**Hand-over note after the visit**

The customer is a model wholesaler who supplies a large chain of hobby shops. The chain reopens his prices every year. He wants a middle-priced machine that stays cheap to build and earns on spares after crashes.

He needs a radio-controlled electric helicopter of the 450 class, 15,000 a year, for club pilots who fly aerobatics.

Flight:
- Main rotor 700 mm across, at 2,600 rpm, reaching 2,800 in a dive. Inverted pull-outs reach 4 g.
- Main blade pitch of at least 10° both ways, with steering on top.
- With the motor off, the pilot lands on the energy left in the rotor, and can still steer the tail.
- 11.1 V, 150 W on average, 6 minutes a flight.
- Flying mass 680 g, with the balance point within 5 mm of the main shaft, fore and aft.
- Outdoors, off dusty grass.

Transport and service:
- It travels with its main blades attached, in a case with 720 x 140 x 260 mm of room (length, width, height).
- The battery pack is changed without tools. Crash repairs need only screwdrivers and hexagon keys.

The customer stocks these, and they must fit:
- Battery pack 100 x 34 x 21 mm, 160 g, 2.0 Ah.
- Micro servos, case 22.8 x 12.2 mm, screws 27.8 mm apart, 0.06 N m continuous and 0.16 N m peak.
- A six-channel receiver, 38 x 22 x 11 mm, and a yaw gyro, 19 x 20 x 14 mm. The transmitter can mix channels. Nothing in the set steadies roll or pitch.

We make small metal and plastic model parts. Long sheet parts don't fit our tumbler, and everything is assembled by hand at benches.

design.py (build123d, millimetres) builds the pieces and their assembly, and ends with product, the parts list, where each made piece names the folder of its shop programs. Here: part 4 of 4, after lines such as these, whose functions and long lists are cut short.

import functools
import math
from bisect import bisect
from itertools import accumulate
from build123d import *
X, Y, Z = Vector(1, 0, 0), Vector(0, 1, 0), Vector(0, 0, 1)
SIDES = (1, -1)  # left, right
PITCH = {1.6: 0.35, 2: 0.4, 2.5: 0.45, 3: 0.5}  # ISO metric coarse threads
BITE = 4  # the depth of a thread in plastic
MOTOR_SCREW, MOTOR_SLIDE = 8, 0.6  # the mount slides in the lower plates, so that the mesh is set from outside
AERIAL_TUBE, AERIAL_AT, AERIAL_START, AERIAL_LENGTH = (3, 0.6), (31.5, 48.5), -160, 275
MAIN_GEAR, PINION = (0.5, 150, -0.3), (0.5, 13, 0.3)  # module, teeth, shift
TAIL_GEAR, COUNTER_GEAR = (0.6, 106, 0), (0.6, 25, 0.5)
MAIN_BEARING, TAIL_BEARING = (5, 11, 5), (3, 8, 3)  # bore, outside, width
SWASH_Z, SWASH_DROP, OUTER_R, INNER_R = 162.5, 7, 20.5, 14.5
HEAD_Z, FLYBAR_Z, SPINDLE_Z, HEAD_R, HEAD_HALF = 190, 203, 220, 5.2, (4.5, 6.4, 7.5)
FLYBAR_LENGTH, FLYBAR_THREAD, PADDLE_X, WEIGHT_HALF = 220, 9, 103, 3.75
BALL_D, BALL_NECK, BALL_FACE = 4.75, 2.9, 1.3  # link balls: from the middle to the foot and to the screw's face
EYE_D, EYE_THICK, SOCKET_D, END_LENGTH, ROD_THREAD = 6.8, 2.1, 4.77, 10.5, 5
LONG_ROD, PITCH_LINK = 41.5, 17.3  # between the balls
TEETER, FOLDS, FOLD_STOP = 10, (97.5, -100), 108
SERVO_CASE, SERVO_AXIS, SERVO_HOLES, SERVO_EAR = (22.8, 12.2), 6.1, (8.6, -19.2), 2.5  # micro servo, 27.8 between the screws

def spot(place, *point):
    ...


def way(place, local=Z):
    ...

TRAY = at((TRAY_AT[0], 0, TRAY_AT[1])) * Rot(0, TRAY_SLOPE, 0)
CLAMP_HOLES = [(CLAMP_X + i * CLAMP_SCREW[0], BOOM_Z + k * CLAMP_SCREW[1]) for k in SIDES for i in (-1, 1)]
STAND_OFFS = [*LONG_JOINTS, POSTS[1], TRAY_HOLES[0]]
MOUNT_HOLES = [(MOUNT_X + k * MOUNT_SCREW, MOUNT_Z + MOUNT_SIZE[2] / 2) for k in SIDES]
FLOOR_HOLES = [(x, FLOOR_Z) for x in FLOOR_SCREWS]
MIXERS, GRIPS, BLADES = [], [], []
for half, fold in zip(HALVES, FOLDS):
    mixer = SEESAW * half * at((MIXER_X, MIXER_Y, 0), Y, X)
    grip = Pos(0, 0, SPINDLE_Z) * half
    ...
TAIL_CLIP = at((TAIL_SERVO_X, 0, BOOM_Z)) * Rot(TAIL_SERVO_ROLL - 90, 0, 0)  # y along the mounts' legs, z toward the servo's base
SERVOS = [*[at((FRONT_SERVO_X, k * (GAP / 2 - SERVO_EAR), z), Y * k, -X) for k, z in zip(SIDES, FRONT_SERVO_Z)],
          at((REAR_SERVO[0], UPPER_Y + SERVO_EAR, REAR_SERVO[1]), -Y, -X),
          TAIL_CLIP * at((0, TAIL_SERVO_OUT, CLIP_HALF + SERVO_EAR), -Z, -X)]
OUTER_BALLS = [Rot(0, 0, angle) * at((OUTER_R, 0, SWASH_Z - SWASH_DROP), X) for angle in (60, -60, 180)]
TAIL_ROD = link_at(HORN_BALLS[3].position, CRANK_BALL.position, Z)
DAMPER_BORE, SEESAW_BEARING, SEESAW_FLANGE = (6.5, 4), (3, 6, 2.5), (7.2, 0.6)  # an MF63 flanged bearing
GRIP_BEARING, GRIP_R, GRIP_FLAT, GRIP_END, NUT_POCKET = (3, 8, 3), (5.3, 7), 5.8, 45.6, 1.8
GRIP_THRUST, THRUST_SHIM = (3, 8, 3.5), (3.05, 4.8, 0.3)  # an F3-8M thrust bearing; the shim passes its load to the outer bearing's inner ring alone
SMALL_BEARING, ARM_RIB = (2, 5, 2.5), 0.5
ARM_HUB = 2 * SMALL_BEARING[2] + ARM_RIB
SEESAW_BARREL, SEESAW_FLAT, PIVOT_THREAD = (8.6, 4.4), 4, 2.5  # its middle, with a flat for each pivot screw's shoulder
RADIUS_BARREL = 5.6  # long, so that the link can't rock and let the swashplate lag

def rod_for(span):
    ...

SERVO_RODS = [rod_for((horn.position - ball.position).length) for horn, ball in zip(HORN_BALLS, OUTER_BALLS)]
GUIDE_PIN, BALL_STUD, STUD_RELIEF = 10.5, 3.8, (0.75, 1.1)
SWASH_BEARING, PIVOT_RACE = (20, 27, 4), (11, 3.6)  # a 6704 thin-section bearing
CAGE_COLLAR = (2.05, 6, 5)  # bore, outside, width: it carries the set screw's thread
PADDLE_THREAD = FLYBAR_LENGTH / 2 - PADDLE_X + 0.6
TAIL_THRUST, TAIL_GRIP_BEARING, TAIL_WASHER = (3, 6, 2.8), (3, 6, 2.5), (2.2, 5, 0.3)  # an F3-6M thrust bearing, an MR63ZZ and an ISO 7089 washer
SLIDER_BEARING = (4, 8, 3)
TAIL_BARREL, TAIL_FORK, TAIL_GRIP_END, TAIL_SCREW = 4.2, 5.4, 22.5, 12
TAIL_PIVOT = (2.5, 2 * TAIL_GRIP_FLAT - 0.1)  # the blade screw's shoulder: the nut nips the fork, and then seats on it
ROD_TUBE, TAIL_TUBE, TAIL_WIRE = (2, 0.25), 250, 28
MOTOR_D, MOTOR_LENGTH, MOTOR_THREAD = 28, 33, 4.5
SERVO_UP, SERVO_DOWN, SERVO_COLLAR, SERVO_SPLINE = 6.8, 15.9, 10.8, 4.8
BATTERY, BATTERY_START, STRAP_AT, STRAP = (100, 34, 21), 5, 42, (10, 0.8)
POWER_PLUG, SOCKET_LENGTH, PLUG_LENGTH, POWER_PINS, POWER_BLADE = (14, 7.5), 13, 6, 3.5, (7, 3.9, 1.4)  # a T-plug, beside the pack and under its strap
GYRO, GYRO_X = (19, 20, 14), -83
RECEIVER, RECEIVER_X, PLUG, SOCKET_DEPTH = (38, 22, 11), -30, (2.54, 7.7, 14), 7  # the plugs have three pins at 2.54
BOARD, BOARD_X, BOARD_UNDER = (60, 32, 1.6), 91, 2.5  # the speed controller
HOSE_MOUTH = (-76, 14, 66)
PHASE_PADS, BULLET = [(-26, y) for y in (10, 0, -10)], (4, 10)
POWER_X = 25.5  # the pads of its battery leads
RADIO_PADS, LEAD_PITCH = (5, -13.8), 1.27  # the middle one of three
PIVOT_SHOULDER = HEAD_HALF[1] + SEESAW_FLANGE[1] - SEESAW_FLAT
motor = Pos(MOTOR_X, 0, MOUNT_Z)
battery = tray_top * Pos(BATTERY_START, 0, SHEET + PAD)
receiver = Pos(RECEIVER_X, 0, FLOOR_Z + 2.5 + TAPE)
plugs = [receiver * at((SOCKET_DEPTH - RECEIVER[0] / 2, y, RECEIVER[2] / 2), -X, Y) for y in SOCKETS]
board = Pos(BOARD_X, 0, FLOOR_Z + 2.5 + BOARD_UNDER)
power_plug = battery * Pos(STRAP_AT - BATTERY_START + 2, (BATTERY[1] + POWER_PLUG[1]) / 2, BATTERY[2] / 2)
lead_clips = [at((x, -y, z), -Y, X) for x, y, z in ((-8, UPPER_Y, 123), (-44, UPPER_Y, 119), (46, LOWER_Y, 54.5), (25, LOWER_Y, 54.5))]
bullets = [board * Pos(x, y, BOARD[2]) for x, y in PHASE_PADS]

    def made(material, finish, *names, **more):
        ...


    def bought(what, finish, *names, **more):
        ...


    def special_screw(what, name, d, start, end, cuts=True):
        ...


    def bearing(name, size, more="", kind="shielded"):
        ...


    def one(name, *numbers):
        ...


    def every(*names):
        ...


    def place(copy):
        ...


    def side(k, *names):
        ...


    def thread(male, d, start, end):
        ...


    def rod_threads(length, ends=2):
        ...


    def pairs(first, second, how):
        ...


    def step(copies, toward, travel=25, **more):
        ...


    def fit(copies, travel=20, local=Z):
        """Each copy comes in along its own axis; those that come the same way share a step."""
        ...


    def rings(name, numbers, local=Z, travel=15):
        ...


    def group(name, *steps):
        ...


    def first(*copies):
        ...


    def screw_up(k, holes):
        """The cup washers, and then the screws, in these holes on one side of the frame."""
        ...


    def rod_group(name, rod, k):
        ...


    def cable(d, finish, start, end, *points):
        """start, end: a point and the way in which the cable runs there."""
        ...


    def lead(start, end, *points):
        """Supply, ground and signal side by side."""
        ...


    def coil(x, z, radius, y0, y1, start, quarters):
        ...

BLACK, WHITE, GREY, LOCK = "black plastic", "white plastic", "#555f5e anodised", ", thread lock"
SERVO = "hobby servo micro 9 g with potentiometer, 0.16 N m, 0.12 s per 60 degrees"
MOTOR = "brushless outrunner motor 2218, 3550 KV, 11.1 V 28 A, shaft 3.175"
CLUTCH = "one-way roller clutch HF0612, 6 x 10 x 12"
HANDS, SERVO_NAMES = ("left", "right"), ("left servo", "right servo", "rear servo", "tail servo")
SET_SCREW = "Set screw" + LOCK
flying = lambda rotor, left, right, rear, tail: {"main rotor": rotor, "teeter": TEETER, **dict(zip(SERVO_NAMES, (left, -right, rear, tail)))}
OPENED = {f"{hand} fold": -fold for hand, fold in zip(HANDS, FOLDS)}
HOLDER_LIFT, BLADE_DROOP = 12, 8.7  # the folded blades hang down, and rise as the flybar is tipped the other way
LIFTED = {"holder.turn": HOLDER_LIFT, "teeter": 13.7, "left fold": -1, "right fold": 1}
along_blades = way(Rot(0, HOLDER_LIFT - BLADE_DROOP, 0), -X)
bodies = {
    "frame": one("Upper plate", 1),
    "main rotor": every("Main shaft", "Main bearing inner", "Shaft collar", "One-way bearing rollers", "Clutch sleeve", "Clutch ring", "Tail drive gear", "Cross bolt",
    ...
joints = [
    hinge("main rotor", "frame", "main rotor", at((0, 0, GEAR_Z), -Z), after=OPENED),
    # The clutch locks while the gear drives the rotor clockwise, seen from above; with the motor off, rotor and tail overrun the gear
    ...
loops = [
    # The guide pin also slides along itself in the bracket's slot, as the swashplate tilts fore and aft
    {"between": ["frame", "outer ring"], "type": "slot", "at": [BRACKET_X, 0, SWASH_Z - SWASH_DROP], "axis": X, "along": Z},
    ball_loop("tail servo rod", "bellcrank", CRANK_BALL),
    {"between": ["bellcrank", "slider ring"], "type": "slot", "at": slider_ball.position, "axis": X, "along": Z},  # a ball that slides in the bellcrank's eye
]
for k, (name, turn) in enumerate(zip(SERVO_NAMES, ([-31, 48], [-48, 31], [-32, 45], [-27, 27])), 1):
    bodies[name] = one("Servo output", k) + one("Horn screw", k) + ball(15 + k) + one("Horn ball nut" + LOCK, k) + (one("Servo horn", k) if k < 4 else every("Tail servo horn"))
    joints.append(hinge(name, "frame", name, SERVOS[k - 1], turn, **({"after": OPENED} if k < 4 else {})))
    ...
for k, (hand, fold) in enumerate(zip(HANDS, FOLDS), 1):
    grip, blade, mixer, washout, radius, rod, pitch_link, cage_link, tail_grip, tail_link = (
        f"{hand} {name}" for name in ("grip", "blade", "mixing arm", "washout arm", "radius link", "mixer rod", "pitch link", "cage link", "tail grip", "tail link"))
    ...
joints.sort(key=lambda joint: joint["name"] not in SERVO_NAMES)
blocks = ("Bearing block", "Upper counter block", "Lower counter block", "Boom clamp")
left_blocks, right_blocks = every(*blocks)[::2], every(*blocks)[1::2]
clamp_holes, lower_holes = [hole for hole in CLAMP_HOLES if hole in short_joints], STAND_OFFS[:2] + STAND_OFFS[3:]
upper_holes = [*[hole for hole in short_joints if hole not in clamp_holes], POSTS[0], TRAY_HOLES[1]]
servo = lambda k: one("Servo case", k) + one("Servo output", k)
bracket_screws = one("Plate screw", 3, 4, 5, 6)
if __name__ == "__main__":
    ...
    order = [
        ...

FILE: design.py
        group("tail rotor", first("Tail hub-1"), *fit(every("Tail grip"), 12), *rings("Tail thrust bearing", [1, 2], travel=20),  # greased, the washer with the wider bore first
              *fit(one("Thrust shim", 3, 4)), *rings("Tail grip bearing", [1, 2], travel=20), *fit(every("Tail grip washer")), *fit(every("Tail grip screw" + LOCK)),
              *fit(every("Tail rotor blade"), 12, X), *fit(every("Tail blade screw"), 12), *fit(every("Tail blade nut" + LOCK), 5)),
        *[group(f"brace {k}", first(f"Brace-{k}"), *fit(one("Brace end", 2 * k - 1, 2 * k), 12, -X)) for k in (1, 2)],
        *[group(f"blade {k}", first(f"Main rotor blade-{k}"), *fit(one("Root bush", k), 8), *fit(one("Root plate", k, k + 2), 5), *fit(one("Nose weight", k), 5, -Z),
                {"put": one("Nose filler", k), "in_place": "poured"}) for k in (1, 2)],
        *[rod_group(f"rod {k}", rod, k) for k, rod in enumerate(every("Left servo rod", "Right servo rod", "Rear servo rod", "Mixer rod"), 1)],
        group("canopy", first("Canopy-1"), step(every("Window"), (1, 0, 2)), *fit(every("Window screw"), 8), *fit(every("Grommet"), 8),
              {"put": every("Canopy clip"), "path": [Z * 10, X * -60]}, *fit(every("Clip screw"), 8)),
        group("boom", first("Boom-1"), *[step([copy], -X, 320) for copy in ("Servo mount-2", "Servo mount-1", "Rod guide-1", "Rod guide-2")], *fit(one("Mount screw", 1, 2)),
              step(every("Right tail case"), -Y), *rings("Shaft bearing", [4], -Z), step(["@tail shaft"], Y, 50)),

        first("@right plate"), step(right_blocks + every("Frame post", "Battery support"), Y), step(every("Joiner"), Y), *screw_up(-1, upper_holes + clamp_holes),
        *[step(one("Main bearing outer", k) + one("Main bearing inner", k), Y) for k in (1, 2)], step(["@countershaft"], Y), step(["@boom"], Y, 50),
        # Frame and tail case are still open, and the boom lies loose and 5 forward: the belt is drawn through it and hung slack on both pulleys
        {"put": every("Tail belt"), "in_place": "threaded"}, step(every("Idler pin"), Y), step(every("Idler"), Y), *rings("Shaft bearing", [3]), step(every("Left tail case"), Y), *fit(every("Case screw")),
        step(left_blocks, Y), step(["@left plate"], Y, 45), *screw_up(1, upper_holes), step(every("Battery plate"), way(TRAY), 10), *fit(every("Tray screw" + LOCK), 8),
        *[s for n, k in enumerate(SIDES, 1) for s in (step([f"@lower plate {n}"], Y * k), *screw_up(k, lower_holes))], *screw_up(-1, STAND_OFFS[2:3]),
        *screw_up(1, CLAMP_HOLES),  # with the boom drawn back until the belt is taut
        {"put": ["@gear stack"], "path": [X * 1.35, Y * 70]}, step(["@head"], Z, 75), *fit(one("Cross bolt", 1), 50), *fit(one("Cross bolt nut" + LOCK, 1), 45),
        step(["@motor"], -Z, 55), *[s for k in SIDES for s in screw_up(k, MOUNT_HOLES)],  # with the pinion slid up to the main gear, to 0.1 of backlash
        step(every("Bottom plate"), -Z), *[s for k in SIDES for s in screw_up(k, FLOOR_HOLES)], step(["@landing gear"], -Z), *fit(every("Strut screw")), step(every("Aerial tube"), X, 310),
        step(["@horn 1"], Y), step(["@horn 2"], -Y), *fit(one("Horn screw", 1, 2)),
        *[step([f"@rod {k}"], way(place(f"Link end-{2 * k}")), 15) for k in (1, 2, 4, 5)], {"put": ["@rod 3"], "path": [X * -15, Z * 40]}, *fit(every("Pitch link"), 4),
        {"put": every("Anti-rotation bracket"), "path": [X * -7, Z * 14, Y * 50]}, *fit(bracket_screws),
        step(servo(4), way(TAIL_CLIP)), *fit(one("Mount screw", 3, 4)),
        step(every("Fin saddle"), -Z, 20), step(every("Tail rod tube"), way(TAIL_ROD, X), 260), *fit(every("Tail rod end"), 20, -Z), *fit(one("Link end", 11, 12), 8, -X),
        step(["@horn 4"], way(SERVOS[3]), 15), *fit(one("Horn screw", 4), 8),
        step(every("Vertical fin"), Y), *fit(every("Long fin screw")),
        step(["@slider"], -Y), step(["@tail rotor"], -Y), *fit(one(SET_SCREW, 5), 12), *fit(every("Tail link"), 15, Y), *fit(every("Tail link screw"), 8),
        step(["@arm 5"], -Z), *fit(one("Arm screw", 5), 10),
        step(every("Horizontal fin"), Z), *fit(every("Fin screw")), step(["@brace 1"], Y), step(["@brace 2"], -Y), *fit(every("Front brace screw", "Rear brace screw")),
        {"put": every("Aerial hose"), "in_place": "threaded"}, {"put": every("Cable tie"), "in_place": "tied"},
        step(one("Foam tape", 1), -Z, 10), step(every("Gyro"), -Z, 10), step(one("Foam tape", 2), -X, 40), step(every("Receiver"), -X, 60), *fit(every("Servo plug"), 12),
        group("controller", first("Controller board-1"), step(every("Motor plug"), Z), *[step(every(name), -Z) for name in ("Thermal pad", "Heat spreader", "Controller tape")]), {"put": ["@controller"], "path": [Z, X * 60]},
        {"put": every("Controller strap"), "in_place": "wound"}, *fit(every("Lead clip"), 6), step(every("Battery pad"), way(TRAY), 10), step(every("Battery"), way(TRAY), 30),
        step(every("Battery socket"), Y, 10), step(every("Controller plug"), way(TRAY, X), 9), {"put": every("Battery strap"), "in_place": "wound"}, step(["@canopy"], X, 200),
        *[step([f"@blade {k}"], way(BLADES[k - 1], X), 25) for k in (1, 2)], *fit(every("Blade bolt")), *fit(every("Blade lock nut"), 6),
        {"put": every("Blade holder"), "turn": {"at": [0, 0, SPINDLE_Z], "axis": Y, "angle": HOLDER_LIFT}, "path": [along_blades * 100]},
    ]

    into_plug = lambda k: (spot(plugs[k], 0, 0, PLUG[2]), X)
    down_to_plug = lambda k, x: [(x, spot(plugs[k], 0, 0, 0).Y, 68)]
    from_servo = lambda k: (spot(SERVOS[k], SERVO_AXIS, 0, 2.5 - SERVO_DOWN), -X)
    through_clip = lambda k, layer: [spot(lead_clips[k], x, 0, 1.6 + 1.15 * layer) for x in (3, -3)]
    poles = ((-POWER_PINS, "red rubber"), (POWER_PINS, "black rubber"))
    gyro_side = lambda y, z: Vector(GYRO_X + GYRO[0] / 2, y, z)
    cables = [
        *[cable(2.6, finish, (spot(battery, 2, BATTERY[1] / 2, BATTERY[2] / 2 + z), way(battery, X + Y)), (spot(power_plug, -SOCKET_LENGTH, 0, z), way(battery, X)), spot(power_plug, -27, 1, z)) for z, finish in poles],
        *[cable(2.6, finish, (spot(power_plug, PLUG_LENGTH, 0, z), way(battery, X)), (spot(board, POWER_X, -z, BOARD[2]), -Z), *points)
          for (z, finish), points in zip(poles, ([(113, 21, 84), (117.5, 20, 75), (117.5, 12, 71.3), (116.7, 4.8, 67)], [(117, 21, 90), (124, 20.5, 78), (124, 13, 69.8), (121, 3, 70.3), (117, -2.8, 66.5)]))],
        *[cable(2, finish, (spot(motor, 13.4, bullet.position.Y * 0.35, -4), X), (spot(bullet, 0, 0, BULLET[1]), -Z), (62, bullet.position.Y * 0.7, 82.5), (66, bullet.position.Y, 77)) for bullet, finish in zip(bullets, ("red rubber", "blue rubber", "black rubber"))],
        # The controller's lead passes the motor, and the front servos' leads pass the linkage, outside the right plates and in clips
        *lead((spot(board, *RADIO_PADS, BOARD[2]), Z), into_plug(0), (94.5, -15, 68), (88, -20.5, 70), (74, -23, 63), (60, -22.5, 57.3), *through_clip(2, 0), *through_clip(3, 0), (12, -22.8, 58), (2, -21.5, 62.5),
              (-5, -17.5, 64.5), (-50, -15, 71), (-62, -12, 74), *down_to_plug(0, -67)),
        *lead(from_servo(0), into_plug(1), (10, -6.5, 125.3), (5.7, -9.2, 123.3), (1.7, -12.8, 123), *through_clip(0, 1), *through_clip(1, 1), (-52.3, -14.2, 116), (-55.9, -9.1, 113), (-60, -8.3, 104), (-61, -7, 86),
              *down_to_plug(1, -63)),
        *lead(from_servo(1), into_plug(2), (13.3, 4.9, 116.2), (10, 2.5, 120.5), (7.5, -3, 122.5), (4.5, -8.2, 123), (0.6, -12.1, 123), *through_clip(0, 0), *through_clip(1, 0), (-51.3, -13.3, 116.2),
              (-55, -8, 113), (-58.5, -6.5, 104), (-60.5, -2.5, 86), *down_to_plug(2, -63)),
        *lead(from_servo(2), into_plug(3), (-52, 26, 119), (-66, 25.5, 111), (-73, 21.5, 99.5), (-68, 14, 91), (-65, 5, 80), *down_to_plug(3, -64)),
        *lead(from_servo(3), (gyro_side(8, 95), -X), (-138, 28, 108), (-130, 26, 99), (-110, 23, 99), (-90, 18, 102), (-73, 17, 101), (-66.5, 13, 98)),
        *lead((gyro_side(0, 91), X), into_plug(4), (-68, 0.5, 85), (-69.5, 2.5, 76), *down_to_plug(4, -68)),
        cable(1, "yellow plastic", (gyro_side(-5, 91), X), into_plug(5), (-68.5, -4, 85), (-73, 2, 76), *down_to_plug(5, -71)),  # the gyro's gain
        cable(1.2, "yellow plastic", (spot(receiver, -RECEIVER[0] / 2, 9.8, 9.5), -X), (HOSE_MOUTH, -X), (-58, 13, 68), (-60, 19, 74), *coil(-65, 81, 6, 22.5, 27, 0, 10), (-74, 27, 76),
              *coil(-82, 70, 4.5, 27, 23.5, 90, 6), (-74, 23, 66), (-69, 18.5, 66)),  # the aerial, with its spare length coiled
        cable(1.2, "orange plastic", ((AERIAL_START + AERIAL_LENGTH, *AERIAL_AT), X), ((135, 31.5, 48), X + Z), (124, 31.5, 44.5)),
    ]

    product = {
        "name": "RC helicopter, 450 class",
        "yearly": 15000,
        "pieces": {
            **made("aluminium 5052-H32", GREY, "Upper plate", "Lower plate", "Battery plate"),
            **made("aluminium 6061-T6", "aluminium", "Stand-off", "Frame post", "Canopy post", "Motor mount", "Battery support", "Shaft collar", "Gear hub", "Clutch ring", "Pulley flange", "Spindle spacer",
                   "Cage rod"),
            **made("aluminium 6061-T6", "dark grey anodised", "Head block", "Head button", "Boom"),
            **made("aluminium 6063-T6", "aluminium", "Pulley"), **made("aluminium 6063-T6", "black anodised", "Heat spreader"),
            **made("aluminium 6061-T6", "aluminium", "Inner swash ring", set=True),
            **made("aluminium 6063-T6", "dark grey anodised", "Skid"),
            **made("aluminium 6063-T6", "black anodised", "Brace"),
            **made("steel C45", "steel", "Main shaft", "Tail shaft"), **made("alloy steel 42CrMo4", "steel", "Spindle"),
            **made("bearing steel 100Cr6", "steel", "Clutch sleeve"),
            **made("stainless steel 303", "stainless steel", "Link ball", "Countershaft", "Tail hub", "Flybar weight"),
            **made("stainless steel 303", "stainless steel", "Guide ball", threads=[thread(True, 2, Z * -BALL_NECK, Z * -(BALL_NECK + BALL_STUD))]),
            **made("stainless steel 304", "stainless steel", "Tail rod tube"),
            **made("stainless steel 304", "stainless steel", "Tail rod end", threads=rod_threads(TAIL_WIRE, 1)),
            **{name: made("stainless steel 304", "stainless steel", name, threads=rod_threads(length))[name]
               for name, length in zip(("Left servo rod", "Right servo rod", "Rear servo rod", "Mixer rod"), (*SERVO_RODS, rod_for(LONG_ROD)))},
            **made("steel C45", "blackened steel", "Flybar", threads=[thread(True, 2, Z * z, Z * (z + FLYBAR_THREAD)) for z in (0, FLYBAR_LENGTH - FLYBAR_THREAD)]),

            **made("PA6", BLACK, "Paddle", threads=[thread(False, 2, X * 0, X * PADDLE_THREAD)]),
            **made("PA6-GF30", BLACK, "Outer swash ring", set=True, threads=[thread(False, 2, way(ball) * (OUTER_R - BALL_NECK), way(ball) * SWASH_BEARING[1] / 2) for ball in OUTER_BALLS]),
            **made("PA6-GF30", BLACK, "Seesaw", threads=[thread(False, 2, Y * k * SEESAW_FLAT, Y * k * 1.2) for k in SIDES]),
            **made("acetal (POM)", BLACK, "Link end", flexible=True, threads=[thread(False, 1.6, X * END_LENGTH, X * (END_LENGTH - ROD_THREAD - 0.4))]),
            **made("brass C360", "brass", "Pinion", "Root bush", "Nose weight"), **made("brass CW617N", "brass", "Slider sleeve", set=True),
            **made("PA6-GF30", BLACK, *blocks, "Joiner", "Bottom plate", "Anti-rotation bracket", "Blade grip", "Root plate", "Mixing arm", "Washout arm", "Cage arm",
                   "Servo mount", "Rod guide", "Left tail case", "Right tail case", "Tail grip", "Tail rotor blade", "Slider ring", "Pitch yoke"),
            **made("acetal (POM)", BLACK, "Washout base", "Tail link", "Idler", "Counter gear", "Bellcrank"),
            **made("acetal (POM)", BLACK, "Pitch link", "Cage link", "Radius link", flexible=True),
            **made("acetal (POM)", WHITE, "Main gear", "Tail drive gear"),
            **made("PA6", BLACK, "Servo nut", "Canopy clip"),
            **made("PA6", WHITE, "Strut", "Skid cap", "Horizontal fin", "Vertical fin", "Fin saddle", "Brace end"),
            **made("spruce", "white paint", "Main rotor blade"),
            **made("HDPE", WHITE, "Canopy", flexible=True),
            **made("PETG", "#2a2830 plastic", "Window"),
            **made("PVC", "#5a1a14 plastic", "Aerial tube"),
            **made("foam", "#1f6fb5 foam", "Blade holder"),
            **made("FR4", "green", "Controller board"),
            **{name: {"bought": standard, "finish": "steel"} for standard, names in {
                "TAPPING 2x4": ["Window screw"], "TAPPING 2x5": ["Horn screw"], "TAPPING 2x6": ["Plate screw", "Clip screw"], "TAPPING 2x7": ["Mount screw", "Rear brace screw"], "TAPPING 2x8": ["Block screw", "Strut screw", "Servo screw"],
                "TAPPING 2x10": ["Front brace screw", "Fin screw"], "TAPPING 2x12": ["Case screw"], "TAPPING 2x16": ["Long block screw", "Long fin screw"],
                "ISO7045 M2x4": ["Tray screw" + LOCK, "Hub screw" + LOCK], "ISO7045 M2x6": ["Frame screw" + LOCK, "Post screw" + LOCK, "Cage screw" + LOCK], "ISO7045 M2x14": ["Stand-off screw" + LOCK],
                "ISO4762 M2x5": ["Spindle screw" + LOCK, "Tail grip screw" + LOCK], "ISO4762 M2x6": ["Button screw" + LOCK], "ISO4762 M2x12": ["Cross bolt"], "ISO4762 M2.5x8": ["Motor screw" + LOCK],
                "ISO4762 M3x16": ["Blade bolt"], "ISO10511 M3": ["Blade lock nut"], "ISO4032 M2": ["Cross bolt nut" + LOCK, "Tail blade nut" + LOCK, "Horn ball nut" + LOCK],
                "ISO4026 M3x3": [SET_SCREW], "ISO7089 M2": ["Tail grip washer"], "ISO7089 M2.5": ["Motor washer"]}.items() for name in names},
            **special_screw("countersunk thread-forming screw M2 x 8, head 3.5", "Ball screw", 2, 0.75, 8),
            **special_screw("countersunk screw M2 x 8, head 3.5", "Swash ball screw" + LOCK, 2, 0.75, 8, False), **special_screw("countersunk screw M2 x 8, head 3.5", "Horn ball screw", 2, 0.75, 8, False),
            **special_screw("shoulder screw M2, shoulder 2.5 x 9.3, class 10.9", "Tail blade screw", 2, TAIL_PIVOT[1], TAIL_SCREW, False),
            **special_screw("thread-forming collar screw M2 x 9.5", "Arm screw", 2, ARM_HUB, ARM_HUB + BITE),
            **special_screw("shoulder screw M2, shoulder 3 x 3", "Seesaw screw" + LOCK, 2, PIVOT_SHOULDER, PIVOT_SHOULDER + PIVOT_THREAD, False),
            **special_screw("thread-forming shoulder screw M1.6, shoulder 2 x 5.7", "Radius link screw", 1.6, RADIUS_BARREL + 0.1, RADIUS_BARREL + BITE),
            **special_screw("thread-forming shoulder screw M1.6, shoulder 2 x 2.1", "Tail link screw", 1.6, 2.1, 5),
            **bought("aluminium cup washer 2 x 5 x 2", "aluminium", "Cup washer", material="aluminium"),
            **bought("washer 2 x 6 x 0.6", "steel", "Spindle washer", material="steel"), **bought("shim washer 2 x 3.5 x 0.5", "steel", "Arm shim", material="steel"),
            **bought("ISO2338 1.5x18.7", "steel", "Guide pin"), **bought("ISO2338 2x12", "steel", "Idler pin"), **bought("ORING 3x2", "black rubber", "Damper O-ring"),
            **bearing("Main bearing", MAIN_BEARING), **bearing("Shaft bearing", TAIL_BEARING), **bearing("Grip bearing", GRIP_BEARING), **bearing("Seesaw bearing", SEESAW_BEARING, ", flanged, MF63ZZ"),
            **bearing("Arm bearing", SMALL_BEARING), **bearing("Flybar bearing", SMALL_BEARING), **bearing("Tail grip bearing", TAIL_GRIP_BEARING), **bearing("Swash bearing", SWASH_BEARING, ", 6704ZZ"),
            **bearing("Slider bearing", SLIDER_BEARING),
            **bearing("Grip thrust bearing", GRIP_THRUST, ", grooved races, F3-8M", "thrust"), **bearing("Tail thrust bearing", TAIL_THRUST, ", grooved races, F3-6M", "thrust"),
            **bought("shim washer 3 x 4.8 x 0.3", "steel", "Thrust shim", material="steel"),
            **bought(CLUTCH, "steel", "One-way bearing cup", material="steel", grams=1.8), **bought(CLUTCH, "steel", "One-way bearing rollers", material="steel", grams=1.2),
            **bought("wheel collar 2 x 6 x 5, tapped M3", "brass", "Cage collar", material="brass", threads=[thread(False, 3, Y * CAGE_COLLAR[1] / 2, Y * CAGE_COLLAR[0] / 2)]),
            **bought("epoxy resin, filled", WHITE, "Nose filler", material="epoxy resin"),
            **bought("spherical plain bearing 5 x 11", "brass", "Pivot ball", "Pivot race", material="brass"),
            **bought("timing belt MXL, 2.032 mm pitch, 3 wide, 397 teeth", "black rubber", "Tail belt", material="rubber", grams=2.5, flexible=True),
            **bought(MOTOR, "aluminium", "Motor stator", material="copper on silicon steel", grams=33,
                     threads=[{"male": False, "d": 2.5, "pitch": PITCH[2.5], "from": [0, k * MOTOR_SCREW, 0], "to": [0, k * MOTOR_SCREW, -MOTOR_THREAD]} for k in SIDES]),
            **bought(MOTOR, "#1f5f8f anodised", "Motor bell", material="steel", grams=25),
            **bought(SERVO, BLACK, "Servo case", material="PA6", grams=8.3), **bought(SERVO, WHITE, "Servo output", material="acetal", grams=0.4),
            **bought("horn for a micro servo, 4.8 spline", WHITE, "Servo horn", "Tail servo horn", material="PA6", grams=0.3),
            **bought("rubber grommet for a 5 mm hole, 0.7 mm panel", "white rubber", "Grommet", material="silicone"),
            **bought("lithium polymer battery pack 3S 11.1 V 2.0 Ah 20C with balancing lead", "#2b4f9e plastic", "Battery", material="lithium polymer", grams=160),
            **bought("hook-and-loop tape, self-adhesive", "black fabric", "Battery pad", material="fabric", grams=0.5),
            **bought("hook-and-loop strap 10 wide", "black fabric", "Battery strap", "Controller strap", material="fabric", grams=1.5, flexible=True),
            **bought("double-sided foam tape", "grey foam", "Foam tape", "Controller tape", material="foam"),
            **bought("radio receiver, 6 channels, 35 MHz, 5 V", BLACK, "Receiver", material="ABS", grams=14),
            **bought("heading-hold gyro sensor module, 5 V", "#a9a59c plastic", "Gyro", material="ABS", grams=11),
            **bought("servo plug, 3 pins at 2.54, keyed", BLACK, "Servo plug", material="PA6", grams=0.4),
            **bought("bullet plug and socket 3 mm, gold-plated, 30 A, under heat-shrink", BLACK, "Motor plug", material="brass", grams=0.6),
            **bought("keyed T-plug socket, 2 poles, 50 A", "dark red plastic", "Battery socket", material="PA6", grams=1.8),
            **bought("keyed T-plug, 2 poles, 50 A", "dark red plastic", "Controller plug", material="PA6", grams=1.8),
            **bought("self-adhesive clip for flat leads", BLACK, "Lead clip", material="PA6"),
            **bought("silicone hose 3 x 4.5", "#a89c98 rubber", "Aerial hose", material="silicone", flexible=True),
            **bought("self-adhesive thermal pad, 0.5 thick", "grey rubber", "Thermal pad", material="silicone"),
            **bought("cable tie 2.5 wide", BLACK, "Cable tie", material="PA6", flexible=True),
        },
        "bodies": bodies,
        "joins": [
            *pairs(every("Boom clamp", "Servo mount", "Fin saddle", "Left tail case", "Right tail case"), every("Boom"), "clamp"), *pairs(every("Rod guide"), every("Boom"), "press"),
            *[[strut, skid, "press"] for strut in every("Strut") for skid in every("Skid")], *pairs(every("Skid"), every("Skid cap"), "glue"), *pairs(every("Strut"), every("Aerial tube"), "press"),
            *pairs(one("Brace", 1, 1, 2, 2), every("Brace end"), "glue"), *pairs(every("Cable tie"), ["Brace-1", "Aerial hose-1"], "tie"), ["Aerial hose-1", "Aerial tube-1", "press"],
            ["One-way bearing cup-1", "Gear hub-1", "press"],
            *[[plate, stand_off, "glue"] for k, plate in zip(SIDES, every("Lower plate")) for stand_off in side(k, "Stand-off")],
            *pairs(every("Countershaft"), ["Counter gear-1", "Pulley-1", *one("Pulley flange", 1, 2)], "press"),  # the gear on a knurl
            *pairs(every("Tail shaft"), ["Pulley-2", *one("Pulley flange", 3, 4)], "press"),
            *pairs(every("Left tail case", "Right tail case"), one("Shaft bearing outer", 3, 4), "press"),
            *pairs(every("Head block"), every("Guide pin"), "glue"),
            *pairs(every("Head block"), every("Seesaw bearing outer"), "press"), *pairs(every("Blade grip"), one("Grip bearing outer", 1, 2), "press"),
            *pairs(every("Main rotor blade"), every("Root plate", "Root bush", "Nose weight", "Nose filler"), "glue"), *pairs(every("Cage arm"), every("Cage collar"), "press"),
            *pairs(every("Seesaw"), every("Flybar bearing outer"), "press"),
            *pairs(every("Mixing arm", "Washout arm", "Bellcrank"), every("Arm bearing outer"), "press"),
            ["Inner swash ring-1", "Pivot race-1", "press"], ["Inner swash ring-1", "Swash bearing inner-1", "stake"], ["Outer swash ring-1", "Swash bearing outer-1", "stake"],
            ["Slider sleeve-1", "Pitch yoke-1", "stake"], ["Slider ring-1", "Slider bearing outer-1", "glue"],
            *pairs(every("Tail rod tube"), every("Tail rod end"), "glue"), *pairs(every("Canopy", "Canopy"), every("Grommet"), "snap"), *pairs(every("Grommet"), every("Canopy post"), "snap"),
            ["Foam tape-1", "Boom clamp-1", "glue"], ["Foam tape-1", "Gyro-1", "glue"], ["Foam tape-2", "Bottom plate-1", "glue"], ["Foam tape-2", "Receiver-1", "glue"],
            ["Controller tape-1", "Bottom plate-1", "glue"], ["Controller tape-1", "Heat spreader-1", "glue"], *pairs(every("Thermal pad"), every("Heat spreader", "Controller board"), "glue"),
            *pairs(every("Battery pad"), every("Battery plate"), "glue"),
            *pairs(every("Battery pad"), every("Battery"), "glue"),  # hooks and loops, which part by hand
            *pairs(every("Battery strap"), every("Battery", "Battery plate", "Battery socket"), "tie"), *pairs(every("Controller strap"), every("Heat spreader", "Bottom plate"), "tie"),
            *pairs(one("Upper plate", 2) * 2 + one("Lower plate", 2) * 2, every("Lead clip"), "glue"),
            *pairs(every("Receiver"), every("Servo plug"), "press"), ["Controller plug-1", "Battery socket-1", "press"],  # plugs hold by their spring contacts, and part by hand
            *pairs(every("Controller board"), every("Motor plug"), "solder"),
        ],
        "joints": joints,
        "loops": loops,
        "couples": [
            {"follows": "motor", "drive": "main rotor", "ratio": MAIN_GEAR[1] / PINION[1], "between": ["Pinion-1", "Main gear-1"]},
            {"follows": "countershaft", "drive": "main rotor", "ratio": TAIL_GEAR[1] / COUNTER_GEAR[1], "between": ["Counter gear-1", "Tail drive gear-1"]},
            {"follows": "tail rotor", "drive": "countershaft", "ratio": 1, "between": ["Pulley-2", "Pulley-1"], "belt": "Tail belt-1"},  # it twists a quarter turn in the boom
        ],
        "drives": [
            {"joint": "main rotor", "by": ["Motor stator-1", "Motor bell-1"], "rated": 0.5, "peak": 0.8, "speed": 15600},
            *[{"joint": name, "by": servo(k), "rated": 0.06, "peak": 0.16, "speed": 500} for k, name in enumerate(SERVO_NAMES, 1)],
        ],
        "balances": True,  # it flies
        # Battery rail 11.1 V, 28 A peak (40 A from the pack): battery, T-plug (the socket on the pack's leads, the blades on the controller's), controller board, three half bridges, bullet plugs, motor; the motor is commutated without sensors.
        # Radio rail 5 V, 2 A from the controller's step-down regulator: its lead feeds the receiver and brings the throttle; the receiver feeds the three swashplate servos
        # and the gyro, and the gyro the tail servo, each by supply, ground and signal. The motor stops on throttle hold, on loss of signal, and when the T-plug is pulled.
        # As in all such models the pack has no fuse or protection board: the controller cuts the motor at low voltage, when it loses step (a blocked rotor),
        # and when the thermistor between its bridges passes 100 C; the pack is charged outside, on a balancing charger.
        "cables": cables,
        "order": order,
        "show": [
            {"move": LIFTED, "seconds": 0.4},
            {"move": {"holder.slide": 350}, "seconds": 0.5},
            {"move": {**OPENED, "teeter": TEETER}, "seconds": 1},
            {"move": flying(180, 8, 8, 7.9, 0), "seconds": 0.8, "steady": True},
            {"move": flying(540, 26, 26, 25.4, 11), "seconds": 1.2, "steady": True},
            {"move": flying(900, 10, 26, 17.2, 5), "seconds": 1.2, "steady": True},
            {"move": flying(1080, 18, 18, 17.7, -8), "seconds": 0.6, "steady": True},
            {"move": flying(1260, 26, 10, 17.3, -20), "seconds": 0.6, "steady": True},
        ],
        "spec": {"grams": 680, "size": [650, None, 228], "volts": 11.1, "watts": 150, "run_hours": 0.1},
    }
